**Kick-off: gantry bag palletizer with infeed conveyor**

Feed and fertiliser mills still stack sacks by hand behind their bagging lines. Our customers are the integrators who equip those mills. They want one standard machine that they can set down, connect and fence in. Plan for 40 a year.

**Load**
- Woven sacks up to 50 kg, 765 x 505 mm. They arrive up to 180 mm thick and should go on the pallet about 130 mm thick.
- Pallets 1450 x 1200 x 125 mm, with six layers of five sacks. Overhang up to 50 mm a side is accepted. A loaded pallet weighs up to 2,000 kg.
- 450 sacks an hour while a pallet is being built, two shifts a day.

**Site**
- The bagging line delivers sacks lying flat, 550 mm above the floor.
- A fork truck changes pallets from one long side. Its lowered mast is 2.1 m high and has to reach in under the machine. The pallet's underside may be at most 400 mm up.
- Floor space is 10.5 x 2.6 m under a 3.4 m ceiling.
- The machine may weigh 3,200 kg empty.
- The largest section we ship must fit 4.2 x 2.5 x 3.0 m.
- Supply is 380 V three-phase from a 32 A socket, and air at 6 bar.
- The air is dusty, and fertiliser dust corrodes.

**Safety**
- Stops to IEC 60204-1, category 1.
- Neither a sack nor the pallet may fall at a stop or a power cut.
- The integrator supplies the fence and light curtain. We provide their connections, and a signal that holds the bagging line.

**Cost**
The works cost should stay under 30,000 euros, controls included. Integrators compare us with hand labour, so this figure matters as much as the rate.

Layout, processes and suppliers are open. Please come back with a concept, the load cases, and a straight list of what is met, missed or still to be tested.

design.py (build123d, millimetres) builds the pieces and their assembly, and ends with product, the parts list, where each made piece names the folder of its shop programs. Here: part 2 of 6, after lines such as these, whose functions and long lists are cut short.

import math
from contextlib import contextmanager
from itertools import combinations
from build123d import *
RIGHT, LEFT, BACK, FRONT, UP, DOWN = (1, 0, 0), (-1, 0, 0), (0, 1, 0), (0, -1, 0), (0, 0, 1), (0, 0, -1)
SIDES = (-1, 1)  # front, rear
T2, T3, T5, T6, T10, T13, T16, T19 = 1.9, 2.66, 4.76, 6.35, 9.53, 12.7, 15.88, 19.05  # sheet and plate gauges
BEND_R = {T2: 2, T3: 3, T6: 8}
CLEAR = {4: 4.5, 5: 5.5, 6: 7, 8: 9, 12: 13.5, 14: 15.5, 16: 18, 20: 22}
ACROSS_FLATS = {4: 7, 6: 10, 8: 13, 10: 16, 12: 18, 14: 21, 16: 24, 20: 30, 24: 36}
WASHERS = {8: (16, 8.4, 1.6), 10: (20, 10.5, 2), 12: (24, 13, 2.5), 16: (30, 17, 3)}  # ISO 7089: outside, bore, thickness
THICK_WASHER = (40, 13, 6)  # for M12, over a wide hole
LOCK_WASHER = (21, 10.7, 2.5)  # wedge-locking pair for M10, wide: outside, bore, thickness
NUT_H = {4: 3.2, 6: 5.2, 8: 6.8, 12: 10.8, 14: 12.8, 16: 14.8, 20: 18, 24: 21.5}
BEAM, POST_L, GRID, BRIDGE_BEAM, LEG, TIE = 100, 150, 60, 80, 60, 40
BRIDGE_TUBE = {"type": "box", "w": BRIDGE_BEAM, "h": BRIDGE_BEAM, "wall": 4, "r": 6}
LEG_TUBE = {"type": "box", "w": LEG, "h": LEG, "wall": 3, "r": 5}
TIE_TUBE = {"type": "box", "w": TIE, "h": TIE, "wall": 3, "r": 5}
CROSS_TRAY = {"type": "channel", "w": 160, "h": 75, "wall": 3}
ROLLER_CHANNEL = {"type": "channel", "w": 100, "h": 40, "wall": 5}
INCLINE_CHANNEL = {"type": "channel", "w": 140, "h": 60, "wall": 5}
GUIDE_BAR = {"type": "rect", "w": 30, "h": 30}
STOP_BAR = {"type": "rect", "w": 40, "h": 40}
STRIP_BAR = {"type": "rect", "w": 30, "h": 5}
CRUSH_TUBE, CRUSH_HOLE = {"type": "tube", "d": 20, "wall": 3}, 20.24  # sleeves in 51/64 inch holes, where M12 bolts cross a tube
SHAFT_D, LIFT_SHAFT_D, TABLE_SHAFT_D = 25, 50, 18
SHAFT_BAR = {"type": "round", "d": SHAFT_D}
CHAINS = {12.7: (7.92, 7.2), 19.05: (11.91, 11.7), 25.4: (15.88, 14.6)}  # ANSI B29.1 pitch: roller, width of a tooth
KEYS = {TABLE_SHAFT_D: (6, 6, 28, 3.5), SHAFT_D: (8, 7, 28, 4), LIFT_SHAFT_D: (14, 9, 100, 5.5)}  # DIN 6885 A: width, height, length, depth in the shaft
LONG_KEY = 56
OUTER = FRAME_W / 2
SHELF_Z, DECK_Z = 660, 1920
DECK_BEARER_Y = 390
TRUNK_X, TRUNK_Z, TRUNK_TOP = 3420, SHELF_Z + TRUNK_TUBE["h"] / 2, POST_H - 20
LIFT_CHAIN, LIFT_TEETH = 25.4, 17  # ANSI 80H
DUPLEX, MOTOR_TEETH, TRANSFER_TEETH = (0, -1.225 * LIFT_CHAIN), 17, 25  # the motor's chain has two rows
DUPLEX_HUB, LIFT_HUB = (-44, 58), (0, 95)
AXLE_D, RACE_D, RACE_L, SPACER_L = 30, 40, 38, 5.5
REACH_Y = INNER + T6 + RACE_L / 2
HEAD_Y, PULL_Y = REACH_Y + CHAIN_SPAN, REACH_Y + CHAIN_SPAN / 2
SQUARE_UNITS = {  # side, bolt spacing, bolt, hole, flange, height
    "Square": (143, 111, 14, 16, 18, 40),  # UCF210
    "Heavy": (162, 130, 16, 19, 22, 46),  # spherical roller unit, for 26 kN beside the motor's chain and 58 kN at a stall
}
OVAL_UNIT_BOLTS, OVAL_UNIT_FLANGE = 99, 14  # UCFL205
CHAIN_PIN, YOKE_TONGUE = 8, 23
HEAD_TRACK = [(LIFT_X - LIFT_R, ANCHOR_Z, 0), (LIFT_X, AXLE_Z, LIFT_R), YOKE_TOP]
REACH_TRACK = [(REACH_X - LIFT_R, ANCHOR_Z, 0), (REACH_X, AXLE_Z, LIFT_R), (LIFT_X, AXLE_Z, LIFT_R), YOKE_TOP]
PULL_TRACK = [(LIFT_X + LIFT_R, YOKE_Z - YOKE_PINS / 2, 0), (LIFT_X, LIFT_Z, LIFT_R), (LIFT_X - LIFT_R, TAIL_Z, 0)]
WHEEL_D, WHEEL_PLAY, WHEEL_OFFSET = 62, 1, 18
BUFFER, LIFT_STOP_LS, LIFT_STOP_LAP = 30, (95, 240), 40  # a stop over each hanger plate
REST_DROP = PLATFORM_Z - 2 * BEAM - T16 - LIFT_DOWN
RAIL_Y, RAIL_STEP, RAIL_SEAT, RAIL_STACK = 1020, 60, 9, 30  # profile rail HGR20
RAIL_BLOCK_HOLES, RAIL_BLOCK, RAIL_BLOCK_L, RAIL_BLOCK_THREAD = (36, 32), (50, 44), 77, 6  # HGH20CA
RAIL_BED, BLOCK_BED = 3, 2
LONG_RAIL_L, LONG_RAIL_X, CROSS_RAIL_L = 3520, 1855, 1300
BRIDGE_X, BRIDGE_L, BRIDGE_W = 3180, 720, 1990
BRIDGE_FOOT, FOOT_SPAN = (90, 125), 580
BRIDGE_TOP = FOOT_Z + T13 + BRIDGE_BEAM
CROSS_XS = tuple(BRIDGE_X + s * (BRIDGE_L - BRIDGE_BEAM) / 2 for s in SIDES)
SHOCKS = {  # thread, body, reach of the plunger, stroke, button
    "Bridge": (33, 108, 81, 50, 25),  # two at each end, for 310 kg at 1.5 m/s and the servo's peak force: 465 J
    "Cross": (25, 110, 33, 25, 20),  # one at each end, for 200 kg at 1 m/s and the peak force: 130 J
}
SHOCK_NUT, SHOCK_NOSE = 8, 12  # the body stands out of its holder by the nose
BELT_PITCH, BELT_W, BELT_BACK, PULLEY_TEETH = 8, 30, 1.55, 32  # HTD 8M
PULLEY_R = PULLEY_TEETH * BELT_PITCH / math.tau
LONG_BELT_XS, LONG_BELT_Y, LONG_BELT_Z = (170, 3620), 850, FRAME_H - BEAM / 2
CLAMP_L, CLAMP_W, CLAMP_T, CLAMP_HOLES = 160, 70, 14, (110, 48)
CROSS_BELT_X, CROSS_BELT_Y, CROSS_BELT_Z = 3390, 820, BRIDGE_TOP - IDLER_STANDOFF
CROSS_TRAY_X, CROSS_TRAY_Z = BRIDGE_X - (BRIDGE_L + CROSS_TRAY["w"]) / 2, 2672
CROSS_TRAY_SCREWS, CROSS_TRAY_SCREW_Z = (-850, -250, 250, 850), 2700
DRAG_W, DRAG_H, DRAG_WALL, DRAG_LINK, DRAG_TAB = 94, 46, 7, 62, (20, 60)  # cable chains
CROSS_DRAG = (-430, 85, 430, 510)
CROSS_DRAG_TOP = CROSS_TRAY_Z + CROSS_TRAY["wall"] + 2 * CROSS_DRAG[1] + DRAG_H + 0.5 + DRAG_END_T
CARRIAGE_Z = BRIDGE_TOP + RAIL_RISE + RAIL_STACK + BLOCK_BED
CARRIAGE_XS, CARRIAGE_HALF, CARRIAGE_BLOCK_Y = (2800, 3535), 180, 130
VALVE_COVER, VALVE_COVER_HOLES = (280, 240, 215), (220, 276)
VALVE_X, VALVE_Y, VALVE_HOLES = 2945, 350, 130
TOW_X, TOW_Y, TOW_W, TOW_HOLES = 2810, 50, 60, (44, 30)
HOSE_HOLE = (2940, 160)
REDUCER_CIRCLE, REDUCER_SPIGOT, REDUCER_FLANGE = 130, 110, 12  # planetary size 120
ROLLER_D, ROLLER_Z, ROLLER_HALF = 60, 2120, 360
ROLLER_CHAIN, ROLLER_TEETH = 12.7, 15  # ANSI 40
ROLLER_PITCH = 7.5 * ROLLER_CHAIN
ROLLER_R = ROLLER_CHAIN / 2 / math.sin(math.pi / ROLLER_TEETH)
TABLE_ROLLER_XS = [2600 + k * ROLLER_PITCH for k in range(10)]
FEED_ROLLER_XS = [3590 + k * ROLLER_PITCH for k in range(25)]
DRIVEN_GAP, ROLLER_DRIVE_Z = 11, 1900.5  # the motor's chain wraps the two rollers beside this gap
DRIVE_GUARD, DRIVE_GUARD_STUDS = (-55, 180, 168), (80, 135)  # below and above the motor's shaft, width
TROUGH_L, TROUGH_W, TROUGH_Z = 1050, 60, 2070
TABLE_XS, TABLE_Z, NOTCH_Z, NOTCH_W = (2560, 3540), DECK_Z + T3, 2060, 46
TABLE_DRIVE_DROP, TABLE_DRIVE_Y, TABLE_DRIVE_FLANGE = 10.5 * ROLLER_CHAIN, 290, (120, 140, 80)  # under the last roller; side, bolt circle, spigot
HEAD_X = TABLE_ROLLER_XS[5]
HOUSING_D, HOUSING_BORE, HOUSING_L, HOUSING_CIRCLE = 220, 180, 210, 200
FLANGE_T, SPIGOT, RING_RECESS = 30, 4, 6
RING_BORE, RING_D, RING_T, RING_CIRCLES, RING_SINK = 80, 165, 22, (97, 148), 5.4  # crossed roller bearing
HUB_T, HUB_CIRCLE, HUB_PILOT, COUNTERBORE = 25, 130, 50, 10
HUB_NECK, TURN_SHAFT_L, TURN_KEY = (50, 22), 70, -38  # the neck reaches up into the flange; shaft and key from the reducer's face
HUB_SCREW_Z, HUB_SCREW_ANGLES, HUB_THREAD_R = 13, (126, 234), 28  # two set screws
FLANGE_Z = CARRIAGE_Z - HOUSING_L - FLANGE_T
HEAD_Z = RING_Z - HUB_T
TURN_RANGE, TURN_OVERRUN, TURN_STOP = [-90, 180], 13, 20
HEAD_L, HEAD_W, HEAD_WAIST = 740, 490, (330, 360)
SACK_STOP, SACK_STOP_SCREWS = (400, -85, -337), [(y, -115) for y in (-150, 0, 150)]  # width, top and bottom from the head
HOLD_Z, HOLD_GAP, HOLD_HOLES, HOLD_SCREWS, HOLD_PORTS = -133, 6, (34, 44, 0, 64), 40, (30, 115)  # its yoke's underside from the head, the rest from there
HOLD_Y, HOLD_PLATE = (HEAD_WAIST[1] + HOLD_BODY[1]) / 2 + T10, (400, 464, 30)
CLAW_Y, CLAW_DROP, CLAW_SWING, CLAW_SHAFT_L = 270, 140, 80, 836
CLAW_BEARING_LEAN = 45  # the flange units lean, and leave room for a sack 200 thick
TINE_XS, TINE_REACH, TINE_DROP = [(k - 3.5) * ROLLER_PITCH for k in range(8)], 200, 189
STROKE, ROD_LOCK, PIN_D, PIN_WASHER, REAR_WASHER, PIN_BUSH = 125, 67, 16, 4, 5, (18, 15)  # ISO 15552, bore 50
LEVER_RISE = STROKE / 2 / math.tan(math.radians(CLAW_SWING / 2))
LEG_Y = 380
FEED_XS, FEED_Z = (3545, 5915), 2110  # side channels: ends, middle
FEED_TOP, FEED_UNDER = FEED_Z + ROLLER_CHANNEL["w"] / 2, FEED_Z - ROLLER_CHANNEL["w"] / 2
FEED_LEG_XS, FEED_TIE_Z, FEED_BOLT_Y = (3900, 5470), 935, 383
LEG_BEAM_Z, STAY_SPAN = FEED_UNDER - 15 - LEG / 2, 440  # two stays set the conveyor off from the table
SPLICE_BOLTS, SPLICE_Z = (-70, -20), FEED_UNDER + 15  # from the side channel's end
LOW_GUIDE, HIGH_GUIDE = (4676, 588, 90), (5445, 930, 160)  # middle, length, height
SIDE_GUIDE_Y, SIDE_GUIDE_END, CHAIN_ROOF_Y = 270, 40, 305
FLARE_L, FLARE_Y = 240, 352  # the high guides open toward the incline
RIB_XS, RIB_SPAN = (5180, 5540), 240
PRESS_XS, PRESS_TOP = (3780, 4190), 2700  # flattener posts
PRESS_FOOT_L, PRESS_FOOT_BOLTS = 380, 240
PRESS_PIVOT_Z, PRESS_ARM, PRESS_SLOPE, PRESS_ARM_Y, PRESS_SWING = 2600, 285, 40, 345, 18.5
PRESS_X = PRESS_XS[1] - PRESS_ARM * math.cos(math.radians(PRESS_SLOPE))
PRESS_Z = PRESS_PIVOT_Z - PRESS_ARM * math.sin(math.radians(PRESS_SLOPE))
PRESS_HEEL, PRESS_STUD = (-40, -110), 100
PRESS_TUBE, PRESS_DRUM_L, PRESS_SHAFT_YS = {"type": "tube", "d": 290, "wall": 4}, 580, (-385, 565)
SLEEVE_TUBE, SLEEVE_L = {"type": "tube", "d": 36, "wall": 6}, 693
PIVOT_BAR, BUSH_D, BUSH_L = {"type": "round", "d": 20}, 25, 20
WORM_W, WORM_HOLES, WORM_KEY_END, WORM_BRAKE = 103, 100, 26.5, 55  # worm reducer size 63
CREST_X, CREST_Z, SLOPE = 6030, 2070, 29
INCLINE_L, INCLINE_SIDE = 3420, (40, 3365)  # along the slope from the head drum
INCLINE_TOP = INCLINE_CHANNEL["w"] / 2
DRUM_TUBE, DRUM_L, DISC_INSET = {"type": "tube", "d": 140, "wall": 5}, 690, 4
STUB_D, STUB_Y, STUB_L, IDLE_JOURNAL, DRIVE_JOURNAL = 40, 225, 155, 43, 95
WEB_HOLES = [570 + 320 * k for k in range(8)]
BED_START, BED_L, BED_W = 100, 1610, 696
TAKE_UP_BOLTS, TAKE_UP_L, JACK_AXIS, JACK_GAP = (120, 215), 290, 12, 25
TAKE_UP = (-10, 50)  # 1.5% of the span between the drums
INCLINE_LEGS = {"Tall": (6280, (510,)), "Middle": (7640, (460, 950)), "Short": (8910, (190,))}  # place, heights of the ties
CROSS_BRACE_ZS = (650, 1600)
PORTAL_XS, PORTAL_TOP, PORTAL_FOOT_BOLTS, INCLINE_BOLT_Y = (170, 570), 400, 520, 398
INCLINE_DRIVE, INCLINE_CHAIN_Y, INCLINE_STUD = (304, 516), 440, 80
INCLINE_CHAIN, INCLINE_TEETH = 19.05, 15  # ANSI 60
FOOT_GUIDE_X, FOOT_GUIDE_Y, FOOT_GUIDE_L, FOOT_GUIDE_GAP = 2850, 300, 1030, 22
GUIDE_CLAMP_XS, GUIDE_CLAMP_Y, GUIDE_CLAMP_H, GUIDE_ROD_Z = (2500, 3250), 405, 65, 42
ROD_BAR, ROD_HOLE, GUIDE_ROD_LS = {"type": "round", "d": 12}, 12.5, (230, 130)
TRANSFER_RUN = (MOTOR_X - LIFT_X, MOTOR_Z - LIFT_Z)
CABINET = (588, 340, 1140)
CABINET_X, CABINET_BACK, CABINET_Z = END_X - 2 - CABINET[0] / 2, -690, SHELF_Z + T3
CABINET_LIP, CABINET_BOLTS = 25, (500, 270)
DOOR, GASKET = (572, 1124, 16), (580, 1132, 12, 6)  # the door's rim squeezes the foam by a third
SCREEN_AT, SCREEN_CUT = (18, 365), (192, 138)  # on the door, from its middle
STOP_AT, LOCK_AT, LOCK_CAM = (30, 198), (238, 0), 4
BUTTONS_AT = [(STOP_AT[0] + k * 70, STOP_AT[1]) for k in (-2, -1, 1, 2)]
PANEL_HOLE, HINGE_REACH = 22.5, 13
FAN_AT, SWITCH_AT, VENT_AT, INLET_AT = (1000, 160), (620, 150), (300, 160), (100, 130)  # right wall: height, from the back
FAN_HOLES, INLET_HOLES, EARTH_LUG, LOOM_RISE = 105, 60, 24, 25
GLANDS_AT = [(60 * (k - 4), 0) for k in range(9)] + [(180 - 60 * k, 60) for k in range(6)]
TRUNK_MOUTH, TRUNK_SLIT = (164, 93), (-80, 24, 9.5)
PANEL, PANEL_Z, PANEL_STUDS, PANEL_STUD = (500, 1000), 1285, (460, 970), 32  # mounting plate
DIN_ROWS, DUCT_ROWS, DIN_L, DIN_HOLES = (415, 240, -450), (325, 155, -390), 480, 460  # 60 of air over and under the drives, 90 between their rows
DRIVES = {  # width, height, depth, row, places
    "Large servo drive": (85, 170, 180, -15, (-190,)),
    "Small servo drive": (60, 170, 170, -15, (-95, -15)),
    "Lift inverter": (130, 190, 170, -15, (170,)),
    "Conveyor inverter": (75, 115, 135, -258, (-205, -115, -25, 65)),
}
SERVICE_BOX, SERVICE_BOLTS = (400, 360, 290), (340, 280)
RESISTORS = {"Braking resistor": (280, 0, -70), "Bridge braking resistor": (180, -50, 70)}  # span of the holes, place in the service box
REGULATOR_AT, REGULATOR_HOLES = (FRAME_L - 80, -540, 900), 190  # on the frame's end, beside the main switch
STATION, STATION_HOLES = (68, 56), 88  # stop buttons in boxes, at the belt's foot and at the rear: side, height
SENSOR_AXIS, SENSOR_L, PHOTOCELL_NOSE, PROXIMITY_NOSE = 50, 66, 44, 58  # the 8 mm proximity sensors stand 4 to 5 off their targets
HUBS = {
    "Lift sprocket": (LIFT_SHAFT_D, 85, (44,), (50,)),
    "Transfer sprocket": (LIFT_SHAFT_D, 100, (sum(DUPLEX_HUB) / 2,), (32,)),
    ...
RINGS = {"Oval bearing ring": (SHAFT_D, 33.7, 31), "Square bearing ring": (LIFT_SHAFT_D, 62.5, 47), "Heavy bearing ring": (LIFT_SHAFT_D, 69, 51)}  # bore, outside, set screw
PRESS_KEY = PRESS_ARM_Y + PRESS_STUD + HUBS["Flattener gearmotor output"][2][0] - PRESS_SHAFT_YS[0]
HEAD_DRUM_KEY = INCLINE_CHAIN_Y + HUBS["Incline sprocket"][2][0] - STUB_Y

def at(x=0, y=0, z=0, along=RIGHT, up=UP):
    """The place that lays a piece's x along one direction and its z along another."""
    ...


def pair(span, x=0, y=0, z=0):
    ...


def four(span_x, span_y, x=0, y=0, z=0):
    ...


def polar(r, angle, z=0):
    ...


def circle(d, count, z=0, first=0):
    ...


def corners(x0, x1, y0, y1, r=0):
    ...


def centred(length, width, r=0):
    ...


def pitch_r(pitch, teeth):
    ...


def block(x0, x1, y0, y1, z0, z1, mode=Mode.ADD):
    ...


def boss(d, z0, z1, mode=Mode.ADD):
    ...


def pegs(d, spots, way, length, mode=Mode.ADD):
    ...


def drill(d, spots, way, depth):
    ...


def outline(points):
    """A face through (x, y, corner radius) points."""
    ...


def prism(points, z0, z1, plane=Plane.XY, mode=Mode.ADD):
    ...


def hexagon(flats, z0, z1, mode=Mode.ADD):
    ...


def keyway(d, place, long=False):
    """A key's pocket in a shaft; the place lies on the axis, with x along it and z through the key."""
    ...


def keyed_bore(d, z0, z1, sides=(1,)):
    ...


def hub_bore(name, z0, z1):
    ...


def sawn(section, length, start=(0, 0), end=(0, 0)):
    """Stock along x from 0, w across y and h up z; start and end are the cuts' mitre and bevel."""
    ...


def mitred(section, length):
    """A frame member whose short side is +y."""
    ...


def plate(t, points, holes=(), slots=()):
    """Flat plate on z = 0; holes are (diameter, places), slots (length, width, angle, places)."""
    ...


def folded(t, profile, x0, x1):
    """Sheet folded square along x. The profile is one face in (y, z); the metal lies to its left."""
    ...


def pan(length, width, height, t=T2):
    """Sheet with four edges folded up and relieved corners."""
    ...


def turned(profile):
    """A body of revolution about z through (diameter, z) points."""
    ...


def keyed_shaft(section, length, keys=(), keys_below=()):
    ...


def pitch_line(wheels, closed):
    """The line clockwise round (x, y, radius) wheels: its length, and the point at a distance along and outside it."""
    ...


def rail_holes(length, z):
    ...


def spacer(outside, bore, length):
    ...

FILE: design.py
def make_bridge_end_beam():
    return mitred(BRIDGE_TUBE, BRIDGE_L - BRIDGE_BEAM)


def make_bridge_beam():
    return mitred(BRIDGE_TUBE, BRIDGE_W - BRIDGE_BEAM)


def make_bridge_tray_beam():
    middle, z = (BRIDGE_W - BRIDGE_BEAM) / 2, CROSS_TRAY_SCREW_Z - BRIDGE_TOP + BRIDGE_BEAM / 2
    with BuildPart() as beam:
        add(make_bridge_beam())
        drill(CRUSH_HOLE, [(middle + y, -BRIDGE_BEAM / 2, z) for y in CROSS_TRAY_SCREWS], BACK, BRIDGE_TUBE["wall"])
    return beam.part


def make_bridge_foot():
    length, width = BRIDGE_FOOT
    return plate(T13, corners(-length / 2, length / 2, -26, width - 26, 4), [(CLEAR[5], four(*RAIL_BLOCK_HOLES))])


def make_bridge_dog():
    """Hangs from the bridge's end beam down to the back of the belt. Its slots, a tooth long, bring the two belts into step."""
    reach = BRIDGE_W / 2 - BRIDGE_BEAM - LONG_BELT_Y
    with BuildPart() as dog:
        add(folded(T6, [(-CLAMP_W / 2 - 3, 0), (reach, 0), (reach, 125)], -CLAMP_L / 2, CLAMP_L / 2))
        with BuildSketch():
            with Locations(*four(*CLAMP_HOLES)):
                SlotCenterToCenter(BELT_PITCH, CLEAR[8])
        extrude(amount=T6, mode=Mode.SUBTRACT)
    return dog.part


def corner_plate(holes=(), slots=()):
    return plate(T10, corners(-85, BRIDGE_X + BRIDGE_L / 2 - CROSS_BELT_X - 15, -90, BRIDGE_W / 2 - CROSS_BELT_Y - 25, 8), holes, slots)


def make_servo_plate():
    return corner_plate([(REDUCER_SPIGOT + 0.3, [(0, 0)]), (8, circle(REDUCER_CIRCLE, 4, first=45))])


def make_idler_plate():
    return corner_plate(slots=[(41, 17, 90, [(0, 0)])])


def make_cross_tray():
    start = BRIDGE_W / 2 - T3
    with BuildPart() as tray:
        add(sawn(CROSS_TRAY, start + OUTER))
        drill(CLEAR[12], [(start + y, -CROSS_TRAY["w"] / 2, CROSS_TRAY_SCREW_Z - CROSS_TRAY_Z) for y in CROSS_TRAY_SCREWS], BACK, CROSS_TRAY["wall"])
        drill(CLEAR[6], [(start + CROSS_DRAG[0] + CROSS_DRAG[2] + DRAG_TAB[0], s * DRAG_TAB[1] / 2, 0) for s in SIDES], UP, CROSS_TRAY["wall"])
    return tray.part


def make_tray_end():
    return plate(T3, corners(-CROSS_TRAY["w"] / 2, CROSS_TRAY["w"] / 2, 0, CROSS_TRAY["h"], 1))


def make_bridge_tow_arm():
    """Leads the moving end of the long cable chain."""
    with BuildPart() as arm:
        add(folded(T3, [(0, 27), (0, 0), (TOW_W, 0)], -130, 55))
        drill(CLEAR[6], pair(DRAG_TAB[1], y=TOW_W / 2), UP, T3)
    return arm.part


def make_cross_plate():
    """The cross carriage; its origin is the turn axis."""
    left, right = (x - HEAD_X for x in CARRIAGE_XS)
    valve_x, rear = VALVE_X - HEAD_X, VALVE_Y + VALVE_COVER[1] / 2 + 35
    step = 2 * valve_x - left
    points = [(left, -CARRIAGE_HALF, 8), (right, -CARRIAGE_HALF, 8), (right, CARRIAGE_HALF, 8), (step, CARRIAGE_HALF, 20), (step, rear, 8), (left, rear, 8)]
    blocks = [p for x in CROSS_XS for s in SIDES for p in four(*RAIL_BLOCK_HOLES[::-1], x - HEAD_X, s * CARRIAGE_BLOCK_Y)]
    tow = [(TOW_X + TOW_HOLES[0] - HEAD_X, TOW_Y + s * TOW_HOLES[1] / 2) for s in SIDES]
    tapped = four(*VALVE_COVER_HOLES, valve_x, VALVE_Y) + pair(VALVE_HOLES, valve_x, VALVE_Y) + tow
    return plate(T13, points, [(HOUSING_BORE - 12, [(0, 0)]), (CLEAR[8], circle(HOUSING_CIRCLE, 6)), (CLEAR[5], blocks), (6, tapped)],
                 [(64, 24, 0, [(HOSE_HOLE[0] - HEAD_X, HOSE_HOLE[1])]), (240, 70, 90, [(190, 0)]),
                  (110, 60, 90, [(CROSS_XS[0] + BRIDGE_BEAM / 2 + SENSOR_AXIS - HEAD_X, rear)])])  # the limit sensor trips at this notch's end


def make_cross_dog():
    return plate(T6, corners(-CLAMP_L / 2, CLAMP_L / 2, -CLAMP_W / 2 - 3, CARRIAGE_Z - CROSS_BELT_Z), [(CLEAR[8], four(*CLAMP_HOLES))])


def make_cross_tow_arm():
    """Leads the moving end of the short cable chain."""
    rise, reach = CROSS_DRAG_TOP - CARRIAGE_Z - T13, TOW_X - CROSS_TRAY_X
    with BuildPart() as arm:
        add(folded(T6, [(-TOW_HOLES[0] - 16, 0), (0, 0), (0, rise), (reach + 50, rise)], -TOW_W / 2, TOW_W / 2))
        drill(CLEAR[6], pair(TOW_HOLES[1], y=-TOW_HOLES[0]) + [(0, reach + s * DRAG_TAB[1] / 2, rise) for s in SIDES], UP, T6)
    return arm.part


def make_valve_cover_half():
    """Two halves are welded along the top"""
    length, width, height = VALVE_COVER
    half = width / 2
    with BuildPart() as cover:
        add(folded(T2, [(-half - 30, 0), (-half, 0), (-half, height), (0, height)], -length / 2, length / 2))
        drill(CLEAR[6], pair(VALVE_COVER_HOLES[0], y=-VALVE_COVER_HOLES[1] / 2), UP, T2)
        prism(corners(-60, 60, 20, 70, 15), half - 1, half + 5, Plane.XZ, Mode.SUBTRACT)  # way for hoses and cable
    return cover.part


def make_valve_cover_end():
    _, width, height = VALVE_COVER
    r = BEND_R[T2] + T2
    return plate(T2, [(-width / 2 - T2, 1), (width / 2 + T2, 1), (width / 2 + T2, height + T2, r), (-width / 2 - T2, height + T2, r)])


# ================================================================ head
def make_turn_housing():
    with BuildPart() as housing:
        boss(HOUSING_D, 0, HOUSING_L)
        boss(HOUSING_BORE, 0, HOUSING_L, Mode.SUBTRACT)
        chamfer(housing.edges().filter_by(GeomType.CIRCLE), 1)
        drill(8, circle(HOUSING_CIRCLE, 6), UP, 24)
        drill(8, circle(HOUSING_CIRCLE, 6, HOUSING_L), DOWN, 24)
    return housing.part


def make_turn_flange():
    """Centres the reducer above, the crossed roller bearing below, and itself in the housing."""
    top, spigot_d = FLANGE_T + SPIGOT, HOUSING_BORE - 0.1
    with BuildPart() as flange:
        add(turned([(60, 8), (132, 8), (132, RING_RECESS), (RING_D, RING_RECESS), (RING_D, 1), (RING_D + 2, 0), (HOUSING_D - 2, 0), (HOUSING_D, 1),
                    (HOUSING_D, FLANGE_T - 1), (HOUSING_D - 2, FLANGE_T), (spigot_d, FLANGE_T), (spigot_d, top - 1), (spigot_d - 2, top),
                    (REDUCER_SPIGOT + 2, top), (REDUCER_SPIGOT, top - 1), (REDUCER_SPIGOT, top - 5), (60, top - 5)]))
        drill(CLEAR[8], circle(HOUSING_CIRCLE, 6), UP, FLANGE_T)
        drill(5, circle(RING_CIRCLES[1], 10, RING_RECESS), UP, 13)
        drill(8, circle(REDUCER_CIRCLE, 4, top, 45), DOWN, 19)
    return flange.part


def make_turn_hub():
    top, seat = HUB_T + RING_T - 2, RING_BORE - 0.02
    neck_d, end = HUB_NECK[0], top + HUB_NECK[1]
    with BuildPart() as hub:
        add(turned([(0, -SPIGOT), (HUB_PILOT - 2, -SPIGOT), (HUB_PILOT, 1 - SPIGOT), (HUB_PILOT, 0), (148, 0), (150, 1), (150, HUB_T - 4), (148, HUB_T - 3),
                    (114, HUB_T - 3), (114, HUB_T), (seat, HUB_T), (seat, top - 1), (seat - 2, top), (neck_d, top), (neck_d, end - 1), (neck_d - 2, end),
                    (SHAFT_D + 2, end), (SHAFT_D, end - 1), (0, end - 1)]))
        keyed_bore(SHAFT_D, -SPIGOT, end)
        for angle in HUB_SCREW_ANGLES:
            drill(8, [(0, 0, HUB_SCREW_Z)], polar(1, angle), HUB_THREAD_R)
            drill(CLEAR[8], [polar(HUB_THREAD_R, angle, HUB_SCREW_Z)], polar(1, angle), 50)
        drill(CLEAR[5], circle(RING_CIRCLES[0], 10), UP, HUB_T)
        drill(COUNTERBORE, circle(RING_CIRCLES[0], 10), UP, COUNTERBORE)
        drill(8, circle(HUB_CIRCLE, 6, first=30), UP, HUB_T)
    return hub.part


def make_stop_sleeve():
    return spacer(16, CLEAR[8], TURN_STOP)


def make_turn_stop():
    """Meets the stop sleeve, and passes under the other screws of its circle."""
    return sawn(PIVOT_BAR, FLANGE_Z - HEAD_Z - 11)


def make_gripper_plate():
    x, y = HEAD_WAIST[0] / 2, HEAD_WAIST[1] / 2
    quarter = [(HEAD_L / 2, HEAD_W / 2, 0), (x + HEAD_W / 2 - y, HEAD_W / 2, 15), (x, y, 15)]
    half = quarter + [(-a, b, r) for a, b, r in quarter[::-1]]
    points = half + [(-a, -b, r) for a, b, r in half]
    return plate(T10, points, [(HUB_PILOT + 0.3, [(0, 0)]), (CLEAR[8], circle(HUB_CIRCLE, 6, first=30))], [(170, 130, 0, pair(480))])


def make_gripper_end():
    """Carries two UCFL205; the claws go up into its slots."""
    half = [(HEAD_W / 2, 0), (CLAW_Y + 60, 45 - CLAW_DROP, 15), (CLAW_Y + 60, -58 - CLAW_DROP, 15), (CLAW_Y, -58 - CLAW_DROP), (CLAW_Y, 5 - CLAW_DROP)]
    points = half + [(-p[0], *p[1:]) for p in half[::-1]]
    out, down, _ = polar(OVAL_UNIT_BOLTS / 2, CLAW_BEARING_LEAN)
    bolts = [(s * (CLAW_Y + e * out), -CLAW_DROP - e * down) for s in SIDES for e in SIDES]
    return plate(T10, points, [(CLEAR[14], bolts), (8, SACK_STOP_SCREWS)], [(120, 32, 90, pair(2 * CLAW_Y, y=-CLAW_DROP - 35)), (110, 50, 0, pair(150, y=-55))])


def make_sack_stop():
    """The sack runs against it, and so lies in the middle of the claws."""
    width, top, bottom = SACK_STOP
    return plate(T5, corners(-width / 2, width / 2, bottom, top, 12), [(CLEAR[8], SACK_STOP_SCREWS)], [(70, 16, 0, [(y, bottom + z) for y in (-120, 0, 120) for z in (50, 105, 160)])])


def make_hold_down_bracket():
    _, span_z, _, z = HOLD_HOLES
    return plate(T10, corners(-45, 45, z - span_z / 2 - 15, -HOLD_Z, 3), [(5, four(*HOLD_HOLES))])


def make_hold_down_plate():
    """Presses the sack onto the tines with 590 N; the hub's screws are reached through its opening"""
    length, width, lip = HOLD_PLATE
    with BuildPart() as sheet:
        add(folded(T3, [(-length / 2, lip), (-length / 2, 0), (length / 2, 0), (length / 2, lip)], -width / 2, width / 2))
        drill(CLEAR[6], four(2 * HOLD_Y, HOLD_SCREWS), UP, T3)
        boss(HUB_CIRCLE + 40, 0, T3, Mode.SUBTRACT)
    return sheet.part


def make_cylinder_lug():
    top = CLAW_DROP - LEVER_RISE - T10
    return plate(T19, [(-18, -18, 16), (18, -18, 16), (18, top), (-22, top)], [(PIN_BUSH[0], [(0, 0)])])


def make_claw_shaft():
    return keyed_shaft(SHAFT_BAR, CLAW_SHAFT_L)


def make_tine():
    """Dips between the rollers as the claw closes, and ends above them. It is welded to its shaft with 309L wire."""
    finger = [(4, 14), (58, -62, 60), (40, -TINE_DROP, 50), (-TINE_REACH, -TINE_DROP, 3), (-TINE_REACH, 8 - TINE_DROP, 3), (22, 21 - TINE_DROP, 34), (36, -67, 44), (-15, -6)]
    with BuildPart() as tine:
        prism(finger, 0, T13)
        boss(48, 0, T13)
        boss(SHAFT_D + 0.3, 0, T13, Mode.SUBTRACT)
    return tine.part


def make_claw_lever():
    """Its waist clears the throat of the rod's clevis when the claw is shut."""
    reach = math.hypot(STROKE / 2, LEVER_RISE)
    points = [(-26, -28, 22), (reach + 18, -18, 16), (reach + 18, 18, 16), (reach - 8, 18, 16), (reach - 33, 10, 10), (10, 28, 22), (-26, 28, 22)]
    return plate(T16, points, [(SHAFT_D + 0.3, [(0, 0)]), (PIN_BUSH[0], [(reach, 0)])])


# ================================================================ table, roller conveyor, flattener
def make_table_side():
    """Notched between the rollers for the tines."""
    length, top, bottom = TABLE_XS[1] - TABLE_XS[0], ROLLER_Z + 20 - TABLE_Z, NOTCH_Z - TABLE_Z
    points = [(0, 0), (length, 0), (length, top)]
    for x in (x + ROLLER_PITCH / 2 - TABLE_XS[0] for x in TABLE_ROLLER_XS[::-1]):
        points += [(x + NOTCH_W / 2 + 10, top), (x + NOTCH_W / 2 - 6, bottom, 18), (x - NOTCH_W / 2 + 6, bottom, 18), (x - NOTCH_W / 2 - 10, top)]
    return plate(T6, points + [(0, top, 15)], [(CLEAR[8], [(x - TABLE_XS[0], ROLLER_Z - TABLE_Z) for x in TABLE_ROLLER_XS])])


def make_table_front():
    return plate(T6, corners(-ROLLER_HALF, ROLLER_HALF, 0, ROLLER_Z - 5 - TABLE_Z))


def make_table_back():
    return plate(T6, corners(-ROLLER_HALF, ROLLER_HALF, 0, NOTCH_Z - TABLE_Z), [(CLEAR[16], pair(STAY_SPAN, y=LEG_BEAM_Z - TABLE_Z))])


def make_table_drive_plate():
    side, bolts, spigot = TABLE_DRIVE_FLANGE
    points = corners(-side / 2 - 4, TABLE_XS[1] - T6 - TABLE_ROLLER_XS[-1], -side / 2 - 2, side / 2 + 2)
    return plate(T10, points, [(spigot + 0.5, [(0, 0)]), (8, circle(bolts, 4, first=45))])


def make_table_lug():
    return plate(T6, [(ROLLER_HALF + T6 - DECK_BEARER_Y, -30), (22, -30, 10), (22, 30, 10), (ROLLER_HALF + T6 - DECK_BEARER_Y, 30)], [(CLEAR[12], [(0, 0)])])


def guide_bolts(guide):
    return pair(guide[1] - 2 * SIDE_GUIDE_END, guide[0])


def roller_side(side):
    wall = ROLLER_CHANNEL["wall"]
    bolts = guide_bolts(LOW_GUIDE) + guide_bolts(HIGH_GUIDE) + [p for x in PRESS_XS for p in pair(PRESS_FOOT_BOLTS, x)]
    with BuildPart() as channel:
        add(sawn(ROLLER_CHANNEL, FEED_XS[1] - FEED_XS[0]))
        drill(CLEAR[8], [(x - FEED_XS[0], side * (FEED_Z - ROLLER_Z), 0) for x in FEED_ROLLER_XS], UP, wall)
        drill(CLEAR[8], [(FEED_XS[1] + x - FEED_XS[0], side * (FEED_Z - SPLICE_Z), 0) for x in SPLICE_BOLTS], UP, wall)
        drill(CLEAR[8], [(p[0] - FEED_XS[0], side * (FEED_Z - FEED_TOP), FEED_BOLT_Y - ROLLER_HALF) for p in bolts], (0, side, 0), wall)
    return channel.part


def make_front_conveyor_side():
    return roller_side(-1)


def make_rear_conveyor_side():
    return roller_side(1)


def make_conveyor_leg():
    return sawn(LEG_TUBE, FEED_UNDER - T6 - T5)


def make_leg_cap():
    return plate(T5, centred(LEG, LEG, LEG_TUBE["r"]))


def make_leg_foot():
    """For two M12 floor anchors."""
    return plate(T6, centred(140, 80, 8), [(CLEAR[12], pair(104)), (10, [(0, 0)])])


def make_leg_beam():
    return sawn(LEG_TUBE, 2 * LEG_Y - LEG)


def make_conveyor_stay():
    length = FEED_LEG_XS[0] - LEG / 2 - TABLE_XS[1]
    with BuildPart() as stay:
        add(sawn(STOP_BAR, length))
        drill(16, [(length, 0, 0)], LEFT, 45)
    return stay.part


def make_leg_tie():
    return sawn(TIE_TUBE, 2 * LEG_Y - LEG)


def gearmotor_plate(points, t=T16):
    return plate(t, points, [(8, four(WORM_HOLES, WORM_HOLES)), (50, [(0, 0)])])


def make_conveyor_drive_plate():
    top = FEED_UNDER - ROLLER_DRIVE_Z
    return gearmotor_plate([(-88, -75, 10), (88, -75, 10), (110, top), (-110, top)])


def make_chain_trough():
    """Shuts the roller chains in from below, and catches their oil"""
    return folded(T2, [(0, 14), (0, 0), (TROUGH_W, 0)], -TROUGH_L / 2, TROUGH_L / 2)


def make_roller_drive_guard():
    """Open toward the rollers, with its origin over the motor's shaft."""
    below, above, width = DRIVE_GUARD
    with BuildPart() as guard:
        with Locations((above, 0)):
            add(pan(2 * (above - below), width, INCLINE_STUD))
        split(bisect_by=Plane.YZ.offset(above), keep=Keep.BOTTOM)
        drill(CLEAR[8], [(x, 0, 0) for x in DRIVE_GUARD_STUDS], UP, T2)
    return guard.part


def side_guide(guide):
    """Its foot roofs the roller chains."""
    _, length, height = guide
    inside = FEED_BOLT_Y - SIDE_GUIDE_Y
    with BuildPart() as sheet:
        add(folded(T3, [(-17, 0), (inside, 0), (inside, height), (inside - 22, height)], -length / 2, length / 2))
        drill(CLEAR[8], pair(length - 2 * SIDE_GUIDE_END), UP, T3)
    return sheet.part


def make_low_side_guide():
    return side_guide(LOW_GUIDE)


def high_side_guide(hand):
    """Toward the incline only the foot runs on, and carries the flare."""
    _, length, height = HIGH_GUIDE
    start, end, inside = hand * (length / 2 - FLARE_L), hand * length / 2, FEED_BOLT_Y - SIDE_GUIDE_Y
    with BuildPart() as sheet:
        add(side_guide(HIGH_GUIDE))
        prism([(start, inside - BEND_R[T3] - 2 * T3), (end, FEED_BOLT_Y - CHAIN_ROOF_Y), (end, inside), (start, inside)], 0, height, mode=Mode.SUBTRACT)
        block(start, end, 0, inside, height / 2, height, Mode.SUBTRACT)
    return sheet.part


def make_high_side_guide():
    return high_side_guide(1)


def make_mirrored_high_side_guide():
    return high_side_guide(-1)


def make_guide_flare():
    length, height = round(math.hypot(FLARE_L, FLARE_Y - SIDE_GUIDE_Y)), HIGH_GUIDE[2] - T3
    return plate(T3, [(0, 0), (length, 0), (length, height, 15), (0, height)])


def make_guide_rib():
    height = HIGH_GUIDE[2] - 2 * T3
    return plate(T5, [(5, 0), (60, 0), (19, height), (5, height), (0, height - 5), (0, 5)])


def make_guide_stiffener():
    return sawn(STRIP_BAR, RIB_SPAN - T5)


def make_flattener_foot():
    return plate(T6, corners(-PRESS_FOOT_L / 2, PRESS_FOOT_L / 2, FEED_BOLT_Y - LEG_Y - LEG / 2, FEED_BOLT_Y - CHAIN_ROOF_Y, 5), [(CLEAR[8], pair(PRESS_FOOT_BOLTS))])


def make_flattener_post():
    return sawn(LEG_TUBE, PRESS_TOP - T5 - FEED_TOP - T6)


def make_pivot_post():
    with BuildPart() as post:
        add(make_flattener_post())
        drill(CRUSH_HOLE, [(PRESS_PIVOT_Z - FEED_TOP - T6, -LEG / 2, 0)], BACK, LEG)
    return post.part


def make_post_sleeve():
    return sawn(CRUSH_TUBE, LEG)


def make_flattener_beam():
    return sawn(LEG_TUBE, PRESS_XS[1] - PRESS_XS[0] - LEG)


def make_jack_lug():
    size = GUIDE_BAR["h"]
    with BuildPart() as lug:
        add(sawn(GUIDE_BAR, size))
        drill(12, [(JACK_AXIS, 0, size / 2)], DOWN, size)
    return lug.part


def make_pivot_bar():
    length = 2 * LEG_Y - LEG
    with BuildPart() as bar:
        add(sawn(PIVOT_BAR, length))
        drill(12, [(0, 0, 0)], RIGHT, 30)
        drill(12, [(length, 0, 0)], LEFT, 30)
    return bar.part


def make_pivot_sleeve():
    with BuildPart() as sleeve:
        add(sawn(SLEEVE_TUBE, SLEEVE_L))
        drill(BUSH_D, [(0, 0, 0)], RIGHT, BUSH_L + 5)
        drill(BUSH_D, [(SLEEVE_L, 0, 0)], LEFT, BUSH_L + 5)
    return sleeve.part


def make_flattener_arm():
    """Swings about its origin; the heel rests on the gap's adjusting bolt."""
    x, z, (heel_x, heel_z) = PRESS_X - PRESS_XS[1], PRESS_Z - PRESS_PIVOT_Z, PRESS_HEEL
    points = [(36, 50, 30), (x - 72, z + 72, 20), (x - 72, z - 40, 15), (x + 90, z - 40, 20), (heel_x, heel_z - 25, 8), (heel_x, heel_z + 45, 15), (36, -22, 30)]
    return plate(T16, points, [(SLEEVE_TUBE["d"] + 0.4, [(0, 0)]), (14, pair(OVAL_UNIT_BOLTS, x, z)), (CLEAR[8], pair(WORM_HOLES, x, z + WORM_HOLES / 2))],
                 [(140, 40, 90, [(x, z - 50)])])


def drum_disc(tube, shaft):
    with BuildPart() as disc:
        boss(tube["d"] - 2 * tube["wall"] - 0.4, 0, T6)
        boss(shaft + 0.3, 0, T6, Mode.SUBTRACT)
        drill(8, [(0.3 * tube["d"], 0, 0)], UP, T6)  # vent
    return disc.part


def make_flattener_drum():
    return sawn(PRESS_TUBE, PRESS_DRUM_L)


def make_flattener_disc():
    return drum_disc(PRESS_TUBE, SHAFT_D)


def make_flattener_shaft():
    return keyed_shaft(SHAFT_BAR, PRESS_SHAFT_YS[1] - PRESS_SHAFT_YS[0], (PRESS_KEY,))

# ================================================================ incline
def incline_side(side):
    start, wall = INCLINE_SIDE[0], INCLINE_CHANNEL["wall"]
    on_top = pair(PORTAL_FOOT_BOLTS, sum(PORTAL_XS) / 2, INCLINE_BOLT_Y)
    with BuildPart() as channel:
        add(sawn(INCLINE_CHANNEL, INCLINE_SIDE[1] - start))
        drill(CLEAR[12], [(x - start, 0, 0) for bolt in TAKE_UP_BOLTS for x in (bolt, INCLINE_L - bolt)], UP, wall)
        drill(CLEAR[8], [(x - start, 0, 0) for x in WEB_HOLES], UP, wall)
        drill(CLEAR[8], [(p[0] - start, -side * INCLINE_TOP, p[1] - ROLLER_HALF) for p in on_top], (0, side, 0), wall)
    return channel.part


def make_front_incline_side():
    return incline_side(-1)


def make_rear_incline_side():
    return incline_side(1)


def make_splice_plate():
    """Joins the incline to the roller conveyor."""
    start, knee, (dx, dz, _) = SPLICE_BOLTS[0] - 15, 35, polar(175, -SLOPE)
    points = [(start, 13, 5), (knee, 13, 20), (knee + dx, 13 + dz, 5), (knee + dx - 20, dz - 23, 5), (knee - 15, -27, 20), (start, -27, 5)]
    return plate(T10, points, [(8, [(x, 0) for x in SPLICE_BOLTS])])


def make_bed_tie():
    return sawn(TIE_TUBE, 2 * ROLLER_HALF)


def make_slider_bed():
    """Its top is masked, so that the belt runs on bare steel."""
    return plate(T3, corners(0, BED_L, -BED_W / 2, BED_W / 2, 3))


def incline_leg(size):
    slope = math.radians(SLOPE)
    top = CREST_Z - (INCLINE_LEGS[size][0] - CREST_X) * math.tan(slope) - INCLINE_TOP / math.cos(slope)
    return sawn(LEG_TUBE, top - T6, end=(0, -SLOPE))


def make_tall_leg():
    return incline_leg("Tall")


def make_middle_leg():
    return incline_leg("Middle")


def make_short_leg():
    return incline_leg("Short")


def make_cross_brace():
    return sawn(STRIP_BAR, round(math.hypot(2 * LEG_Y, CROSS_BRACE_ZS[1] - CROSS_BRACE_ZS[0])))


def make_take_up_plate():
    """Carries a UCFL205 and slides on the side's web to tension and track the belt."""
    points = [(-72, -58, 40), (TAKE_UP_L, -58, 5), (TAKE_UP_L, 58, 5), (-72, 58, 40)]
    return plate(T19, points, [(14, pair(OVAL_UNIT_BOLTS)), (STUB_D + 6, [(0, 0)])],
                 [(TAKE_UP[1] - TAKE_UP[0] + CLEAR[12], CLEAR[12], 0, [(x + sum(TAKE_UP) / 2, 0) for x in TAKE_UP_BOLTS])])


def make_drum_tube():
    return sawn(DRUM_TUBE, DRUM_L)


def make_drum_disc():
    return drum_disc(DRUM_TUBE, STUB_D)


def drum_stub(journal, keys=()):
    """Along x from 0; thick where two discs are welded on, with a journal for a UCFL205."""
    end, seat = STUB_L + journal, SHAFT_D - 0.02
    profile = [(0, 0), (STUB_D - 2, 0), (STUB_D, 1), (STUB_D, STUB_L - 1), (STUB_D - 2, STUB_L), (seat + 4, STUB_L), (seat, STUB_L + 2), (seat, end - 1), (seat - 2, end), (0, end)]
    with BuildPart() as stub:
        revolve(outline([(x, -d / 2) for d, x in profile]), Axis.X)
        for x in keys:
            keyway(SHAFT_D, at(x))
    return stub.part


def make_drive_stub():
    return drum_stub(DRIVE_JOURNAL, (HEAD_DRUM_KEY,))


def make_drum_stub():
    return drum_stub(IDLE_JOURNAL)


def make_portal_foot():
    """Its slots tension the chain."""
    return plate(T6, corners(-PORTAL_FOOT_BOLTS / 2 - 20, PORTAL_FOOT_BOLTS / 2 + 20, -22, INCLINE_BOLT_Y - LEG_Y + LEG / 2, 5), slots=[(23, CLEAR[8], 0, pair(PORTAL_FOOT_BOLTS))])


def make_portal_post():
    return sawn(LEG_TUBE, PORTAL_TOP - T5 - INCLINE_TOP - T6)


def make_portal_beam():
    return sawn(LEG_TUBE, PORTAL_XS[1] - PORTAL_XS[0] - LEG)


def make_incline_drive_plate():
    return gearmotor_plate([(-72, 72, 10), (-72, -150, 10), (90, -240, 10), (72, 72, 10)], T13)


def make_foot_guide():
    return folded(T3, [(0, 0), (0, 45), (-20, 45)], -FOOT_GUIDE_L / 2, FOOT_GUIDE_L / 2)


def make_long_guide_rod():
    return sawn(ROD_BAR, GUIDE_ROD_LS[0])


def make_short_guide_rod():
    return sawn(ROD_BAR, GUIDE_ROD_LS[1])


def make_rod_holder():
    with BuildPart() as holder:
        add(sawn(GUIDE_BAR, GUIDE_CLAMP_H))
        drill(ROD_HOLE, [(GUIDE_ROD_Z, 0, GUIDE_BAR["h"] / 2)], DOWN, GUIDE_BAR["h"])
        drill(8, [(GUIDE_CLAMP_H, 0, 0)], LEFT, GUIDE_CLAMP_H - GUIDE_ROD_Z)
    return holder.part


# ================================================================ cabinet
def make_cabinet_shell():
    """Three walls and two lips; x is up, z from the back to the door."""
    (width, depth, height), trunk = CABINET, CABINET_X - TRUNK_X
    half = width / 2
    with BuildPart() as shell:
        add(folded(T2, [(CABINET_LIP - half, depth), (-half, depth), (-half, 0), (half, 0), (half, depth), (half - CABINET_LIP, depth)], 0, height))
        prism(corners(12, 12 + TRUNK_MOUTH[1], trunk - TRUNK_MOUTH[0] / 2, trunk + TRUNK_MOUTH[0] / 2, 10), 0, T2, mode=Mode.SUBTRACT)
        with BuildSketch(Plane.XZ.offset(half)):
            with Locations(FAN_AT, VENT_AT):
                with GridLocations(11, 1, 8, 1):
                    SlotOverall(90, 6, rotation=90)
            with Locations(*four(FAN_HOLES, FAN_HOLES, *FAN_AT), *four(FAN_HOLES, FAN_HOLES, *VENT_AT)):
                Circle(CLEAR[4] / 2)
            with Locations(*four(INLET_HOLES, INLET_HOLES, *INLET_AT)):
                Circle(CLEAR[4] / 2)
            with Locations(INLET_AT):
                Circle(26)
            with Locations(SWITCH_AT):
                Circle(PANEL_HOLE / 2)
        extrude(amount=-T2, mode=Mode.SUBTRACT)
    return shell.part


def make_cabinet_floor():
    return plate(T3, centred(*CABINET[:2], 4), [(CLEAR[12], four(*CABINET_BOLTS)), (25.4, GLANDS_AT)])


def make_cabinet_roof():
    return plate(T2, centred(*CABINET[:2], 4))


def make_cabinet_rail():
    """Carries the gasket across the door's top and bottom."""
    return plate(T2, centred(CABINET[0] - 2 * CABINET_LIP, CABINET_LIP))


def make_cabinet_door():
    with BuildPart() as door:
        add(pan(*DOOR), rotation=(180, 0, 0))
        with BuildSketch():
            with Locations(SCREEN_AT):
                RectangleRounded(*SCREEN_CUT, 1)
            with Locations(STOP_AT, LOCK_AT, *BUTTONS_AT):
                Circle(PANEL_HOLE / 2)
        extrude(amount=-T2, mode=Mode.SUBTRACT)
    return door.part


def drive_screws(name):
    _, height, _, row, places = DRIVES[name]
    return [(x, row + s * (height / 2 + 8), 3) for x in places for s in SIDES]


def make_mounting_plate():
    screws = [p for row in DIN_ROWS + DUCT_ROWS for p in pair(DIN_HOLES, y=row)] + [p for name in DRIVES for p in drive_screws(name)]
    return plate(T6, centred(*PANEL, 5), [(CLEAR[8], four(*PANEL_STUDS)), (5, screws)])


def make_service_hood():
    width, depth, height = SERVICE_BOX
    return folded(T2, [(depth / 2, height - CABINET_LIP), (depth / 2, height), (-depth / 2, height), (-depth / 2, 0)], T2 - width / 2, width / 2 - T2)


def make_service_floor():
    tapped = [p for holes in RESISTORS.values() for p in pair(*holes)]
    return plate(T6, centred(*SERVICE_BOX[:2], 4), [(CLEAR[12], four(*SERVICE_BOLTS)), (5, tapped)])


def make_service_side():
    (_, depth, height), r = SERVICE_BOX, BEND_R[T2] + T2
    return plate(T2, [(-depth / 2, 0), (depth / 2, 0), (depth / 2, height, r), (-depth / 2, height, r)])


def make_regulator_bracket():
    half, foot = REGULATOR_HOLES / 2 + 15, SHELF_Z - REGULATOR_AT[2]
    return plate(T6, [(-40, foot), (40, foot), (half, -35, 10), (half, 35, 10), (-half, 35, 10), (-half, -35, 10)], [(5, pair(REGULATOR_HOLES))])


def make_station_pad():
    return plate(T6, centred(STATION_HOLES + 24, STATION[0] + 8, 5), [(5, pair(STATION_HOLES))])


# ================================================================ bought: fasteners and bearings
def make_cap_screw(d, length):
    with BuildPart() as screw:
        boss(d, -length, 0)
        boss({4: 7, 5: 8.5, 6: 10, 8: 13}[d], 0, d)
        hexagon({4: 3, 5: 4, 6: 5, 8: 6}[d], 0.45 * d, d, Mode.SUBTRACT)
    return screw.part


def make_button_screw():
    with BuildPart() as screw:
        with BuildSketch(Plane.XZ):
            with BuildLine():
                Polyline((2.5, 3.3), (0, 3.3), (0, -10), (3, -10), (3, 0), (5.25, 0), (5.25, 0.6))
                RadiusArc((2.5, 3.3), (5.25, 0.6), 5.6)
            make_face()
        revolve(axis=Axis.Z)
        hexagon(4, 1.2, 3.3, Mode.SUBTRACT)
    return screw.part


def make_hex_bolt(d, length):
    with BuildPart() as bolt:
        boss(d, -length, 0)
        hexagon(ACROSS_FLATS[d], 0, {8: 5.3}.get(d, 0.625 * d))
    return bolt.part


def make_set_screw(d, length):
    with BuildPart() as screw:
        boss(d, -length, 0)
        hexagon(d / 2, -length / 2, 0, Mode.SUBTRACT)
    return screw.part


def hex_nut(d, flats, height):
    with BuildPart() as nut:
        hexagon(flats, 0, height)
        boss(d, 0, height, Mode.SUBTRACT)
    return nut.part


def make_nut(d):
    return hex_nut(d, ACROSS_FLATS[d], NUT_H[d])


def make_sensor_nut():
    return hex_nut(18, 24, 4)


def make_lock_nut():
    return hex_nut(22, 27, 5)


def make_gland_nut():
    return hex_nut(25, 32, 6)


def make_pivot_nut():
    with BuildPart() as nut:
        add(make_nut(12))
        add(turned([(12, NUT_H[12]), (16.9, NUT_H[12]), (14.4, 14.4), (12, 14.4)]))  # nylon insert
    return nut.part


def ring(outside, bore, z0, z1):
    return turned([(bore, z0), (outside, z0), (outside, z1), (bore, z1)])


def make_washer(d):
    outside, bore, t = WASHERS[d]
    return ring(outside, bore, 0, t)


def make_lock_washer():
    outside, bore, t = LOCK_WASHER
    return ring(outside, bore, 0, t)


def make_thick_washer():
    outside, bore, t = THICK_WASHER
    return ring(outside, bore, 0, t)


def make_pivot_washer(t):
    return ring(*WASHERS[16][:2], 0, t)


def make_pivot_screw(fork):
    length = fork[3]
    with BuildPart() as screw:
        add(turned([(0, 10), (24, 10), (24, 0), (PIN_D - 0.03, 0), (PIN_D - 0.03, -length), (12, -length), (12, -length - 18), (0, -length - 18)]))
        hexagon(8, 3.4, 10, Mode.SUBTRACT)
    return screw.part


def make_key(d, long=False):
    width, height, length, _ = KEYS[d]
    with BuildPart() as key:
        with BuildSketch():
            SlotOverall(LONG_KEY if long else length, width)
        extrude(amount=height)
    return key.part


def make_buffer():
    return turned([(0, -16), (8, -16), (8, 0), (BUFFER, 0), (BUFFER, BUFFER - 3), (BUFFER - 4, BUFFER), (0, BUFFER)])


def make_shock_absorber(kind):
    d, body, reach, stroke, button = SHOCKS[kind]
    return turned([(0, -body), (d - 2, -body), (d, 1 - body), (d, 0), (10, 0), (10, stroke), (button, stroke), (button, reach - 1), (button - 2, reach), (0, reach)])


def make_shock_nut(kind):
    d = SHOCKS[kind][0]
    return hex_nut(d, {33: 41, 25: 32}[d], SHOCK_NUT)


def make_rest_foot():
    return turned([(0, 30), (20, 30), (20, 30 - REST_DROP), (34, 16 - REST_DROP), (80, 8 - REST_DROP), (80, -REST_DROP), (0, -REST_DROP)])


def square_housing(kind):
    side, bolts, _, hole, flange, height = SQUARE_UNITS[kind]
    with BuildPart() as housing:
        add(plate(flange, centred(side, side, 16), [(hole, four(bolts, bolts))]))
        add(turned([(0, 10), (side - 31, 10), (side - 39, height), (side - 55, height), (side - 55, height - 6), (0, height - 6)]))
        pegs(7, [(0, side / 2 - 24, height - 11)], BACK, 16)  # grease nipple
        boss(RINGS[f"{kind} bearing ring"][1] + 0.1, 0, height, Mode.SUBTRACT)
    return housing.part


def make_square_bearing_housing():
    return square_housing("Square")


def make_heavy_bearing_housing():
    return square_housing("Heavy")


def make_oval_bearing_housing():
    with BuildPart() as housing:
        add(plate(OVAL_UNIT_FLANGE, [(-91, 0, 15.5), (0, -36.7, 34), (91, 0, 15.5), (0, 36.7, 34)], [(16, pair(OVAL_UNIT_BOLTS))]))
        add(turned([(0, 10), (65, 10), (61, 27), (50, 27), (50, 24), (0, 24)]))
        boss(RINGS["Oval bearing ring"][1] + 0.1, 0, 27, Mode.SUBTRACT)
    return housing.part


def bearing_ring(name, z0, z1):
    bore, outside, screw = RINGS[name]
    with BuildPart() as inner:
        add(ring(outside, bore, z0, z1))
        drill(6, [(0, 0, screw)], BACK, outside)
    return inner.part


def make_square_bearing_ring():
    return bearing_ring("Square bearing ring", 3, 54.6)


def make_heavy_bearing_ring():
    return bearing_ring("Heavy bearing ring", 3.8, 59.4)


def make_oval_bearing_ring():
    return bearing_ring("Oval bearing ring", 1.7, 35.8)


def make_turn_bearing_outer_ring():
    with BuildPart() as outer:
        add(ring(RING_D, 124.1, 0, RING_T))
        drill(CLEAR[5], circle(RING_CIRCLES[1], 10), UP, RING_T)
        drill(9.5, circle(RING_CIRCLES[1], 10), UP, RING_SINK)
    return outer.part


def make_turn_bearing_inner_ring():
    with BuildPart() as inner:
        add(ring(124, RING_BORE, 0, RING_T))
        drill(5, circle(RING_CIRCLES[0], 10), UP, RING_T)
    return inner.part


def make_pivot_bush():
    bore = PIVOT_BAR["d"] + 0.1
    return turned([(bore, -BUSH_L), (BUSH_D + 0.04, -BUSH_L), (BUSH_D + 0.04, 0), (32, 0), (32, 3), (bore, 3)])


def make_clevis_bush():
    outside, length = PIN_BUSH
    return ring(outside + 0.06, PIN_D + 0.03, -length / 2, length / 2)


def rail_section(play=0.0):
    half = [(10 + play, -play), (10 + play, 8), (7.2 + play, 10), (7.2 + play, 12), (10 + play, 14), (10 + play, 17.5 + play)]
    return half + [(-y, z) for y, z in half[::-1]]


def profile_rail(length):
    with BuildPart() as rail:
        prism(rail_section(), -length / 2, length / 2, Plane.YZ)
        drill(6, rail_holes(length, 0), UP, RAIL_SEAT)
        drill(9.5, rail_holes(length, RAIL_SEAT), UP, 10)
    return rail.part


def make_long_rail():
    return profile_rail(LONG_RAIL_L)


def make_cross_rail():
    return profile_rail(CROSS_RAIL_L)


def make_rail_block():
    half, (length, width) = RAIL_BLOCK_L / 2, RAIL_BLOCK
    with BuildPart() as carriage:
        block(-length / 2, length / 2, -width / 2, width / 2, 4.6, RAIL_STACK)
        block(-half, half, 1 - width / 2, width / 2 - 1, 4.6, RAIL_STACK - 1.5)  # end caps with wipers
        prism(rail_section(0.1), -40, 40, Plane.YZ, Mode.SUBTRACT)
        drill(5, four(*RAIL_BLOCK_HOLES, z=RAIL_STACK), DOWN, RAIL_BLOCK_THREAD)
    return carriage.part


def make_rail_bedding(length):
    return plate(RAIL_BED, centred(length, 24), [(CLEAR[5], rail_holes(length, 0))])


def make_block_bedding():
    return plate(BLOCK_BED, centred(*RAIL_BLOCK), [(CLEAR[5], four(*RAIL_BLOCK_HOLES))])


def make_guide_roller_stud():
    with BuildPart() as stud:
        add(turned([(0, -20), (16, -20), (16, 0), (30, 0), (30, 4), (25, 4), (25, 28), (0, 28)]))
        hexagon(8, 20, 28, Mode.SUBTRACT)
    return stud.part


def make_guide_roller():
    return turned([(25.1, 4.1), (WHEEL_D - 3, 4.1), (WHEEL_D, 6), (WHEEL_D, 26), (WHEEL_D - 3, 28), (25.1, 28)])


# ================================================================ bought: chains, belts, rollers
def teeth(pitch, count, z=0):
    """A sprocket's toothed plate, centred on z."""
    roller, width = CHAINS[pitch]
    r, seat, step = pitch_r(pitch, count), 0.51 * roller, 360 / count
    with BuildSketch(Plane.XY.offset(z - width / 2)) as wheel:
        with BuildLine():
            for angle in (k * step for k in range(count)):
                here, following = Vector(polar(r, angle)), Vector(polar(r, angle + step))
                gap = [here + Vector(polar(seat, angle + a)) for a in (240, 180, 120)]
                ThreePointArc(*gap)
                Polyline(gap[2], *[polar(r + 0.25 * pitch, angle + part * step) for part in (0.44, 0.56)], following + Vector(polar(seat, angle + step + 240)))
        make_face()
    extrude(wheel.sketch, amount=width, dir=UP)


def sprocket(name, pitch, count, hub, rows=(0,)):
    with BuildPart() as wheel:
        boss(HUBS[name][1], *hub)
        for z in rows:
            teeth(pitch, count, z)
        hub_bore(name, hub[0] - pitch, hub[1])
    return wheel.part


def make_lift_sprocket():
    return sprocket("Lift sprocket", LIFT_CHAIN, LIFT_TEETH, LIFT_HUB)


def make_transfer_sprocket():
    return sprocket("Transfer sprocket", LIFT_CHAIN, TRANSFER_TEETH, DUPLEX_HUB, DUPLEX)


def make_motor_sprocket():
    return sprocket("Motor sprocket", LIFT_CHAIN, MOTOR_TEETH, DUPLEX_HUB, DUPLEX)


def make_roller_drive_sprocket():
    return sprocket("Roller drive sprocket", ROLLER_CHAIN, ROLLER_TEETH, (0, 35))


def make_table_sprocket():
    return sprocket("Table sprocket", ROLLER_CHAIN, ROLLER_TEETH, (0, 35))


def make_incline_sprocket():
    return sprocket("Incline sprocket", INCLINE_CHAIN, INCLINE_TEETH, (0, 35))


def make_head_sprocket():
    with BuildPart() as wheel:
        teeth(LIFT_CHAIN, LIFT_TEETH)
        boss(80, -13, 13)
        boss(RACE_D + 0.1, -13, 13, Mode.SUBTRACT)
    return wheel.part


def make_head_sprocket_race():
    return ring(RACE_D, AXLE_D, -RACE_L / 2, RACE_L / 2)


def sleeve_hub(name, z0, z1):
    with BuildPart() as sleeve:
        boss(HUBS[name][1], z0, z1)
        hub_bore(name, z0, z1)
    return sleeve.part


def make_torque_coupling():
    return sleeve_hub("Torque coupling", -50, 50)


def make_lift_coupling():
    return sleeve_hub("Lift coupling", -110, 110)


def roller_chain(pitch, wheels, closed=True, rows=(0,)):
    """Links laid along the pitch line, with their slack spread over them."""
    length, point = pitch_line(wheels, closed)
    count = 2 * round(length / pitch / 2) + (not closed)
    pins = [point(k * length / count) for k in range(count + 1)]
    half = [(0.95, 0.2), (0.68, 0.46), (0.32, 0.46), (0, 0.32), (-0.32, 0.46), (-0.68, 0.46), (-0.95, 0.2)]
    eight = [(s * x * pitch, s * y * pitch) for s in (1, -1) for x, y in half]
    inside, thick = 0.3125 * pitch, 0.15 * pitch
    with BuildPart() as inner:
        for z in (-inside - thick, inside):
            prism(eight, z, z + thick)
        pegs(CHAINS[pitch][0], pair(pitch, z=-inside), UP, 2 * inside)
    with BuildPart() as outer:
        for z in (-inside - 2 * thick, inside + thick):
            prism(eight, z, z + thick)
    kinds = outer.solids(), inner.solids()
    spots = [at(*(p + q) / 2, along=q - p) for p, q in zip(pins, pins[1:])]
    links = [Solid(solid.wrapped.Moved((Pos(0, 0, z) * spot).wrapped)) for z in rows for k, spot in enumerate(spots) for solid in kinds[k % 2]]
    if not closed:
        with BuildPart() as ends:
            pegs(CHAIN_PIN - 0.06, [p - Vector(0, 0, inside + thick) for p in pins[::count]], UP, 2 * (inside + thick))
        links += ends.solids()
    return Part(Compound(links).wrapped)


def lift_chains(side):
    """One side's three matched lengths, with the pull chain on z = 0."""
    lengths = [Pos(0, 0, side * (PULL_Y - y)) * roller_chain(LIFT_CHAIN, track, False) for track, y in ((HEAD_TRACK, HEAD_Y), (REACH_TRACK, REACH_Y), (PULL_TRACK, PULL_Y))]
    return Part(Compound([link for chain in lengths for link in chain.solids()]).wrapped)


def make_front_lift_chains():
    return lift_chains(-1)


def make_rear_lift_chains():
    return lift_chains(1)


def make_transfer_chain():
    return roller_chain(LIFT_CHAIN, [(0, 0, pitch_r(LIFT_CHAIN, TRANSFER_TEETH)), (*TRANSFER_RUN, pitch_r(LIFT_CHAIN, MOTOR_TEETH))], rows=DUPLEX)


def make_incline_chain():
    r = pitch_r(INCLINE_CHAIN, INCLINE_TEETH)
    return roller_chain(INCLINE_CHAIN, [(0, 0, r), (*INCLINE_DRIVE, r)])


def make_chain_loop():
    return roller_chain(ROLLER_CHAIN, [(0, 0, ROLLER_R), (ROLLER_PITCH, 0, ROLLER_R)])


def make_roller_drive_chain():
    return roller_chain(ROLLER_CHAIN, [(0, 0, ROLLER_R), (ROLLER_PITCH, 0, ROLLER_R), (ROLLER_PITCH / 2, ROLLER_DRIVE_Z - ROLLER_Z, ROLLER_R)])


def toothed_pulley():
    tip, half = PULLEY_R - 0.7, BELT_W / 2 + 2
    prism([polar(tip - drop, (k + part) * 360 / PULLEY_TEETH) for k in range(PULLEY_TEETH) for part, drop in ((0, 0), (0.22, 0), (0.42, 3.4), (0.8, 3.4))], -half, half)
    for z in (-half - 2, half):
        boss(90, z, z + 2)
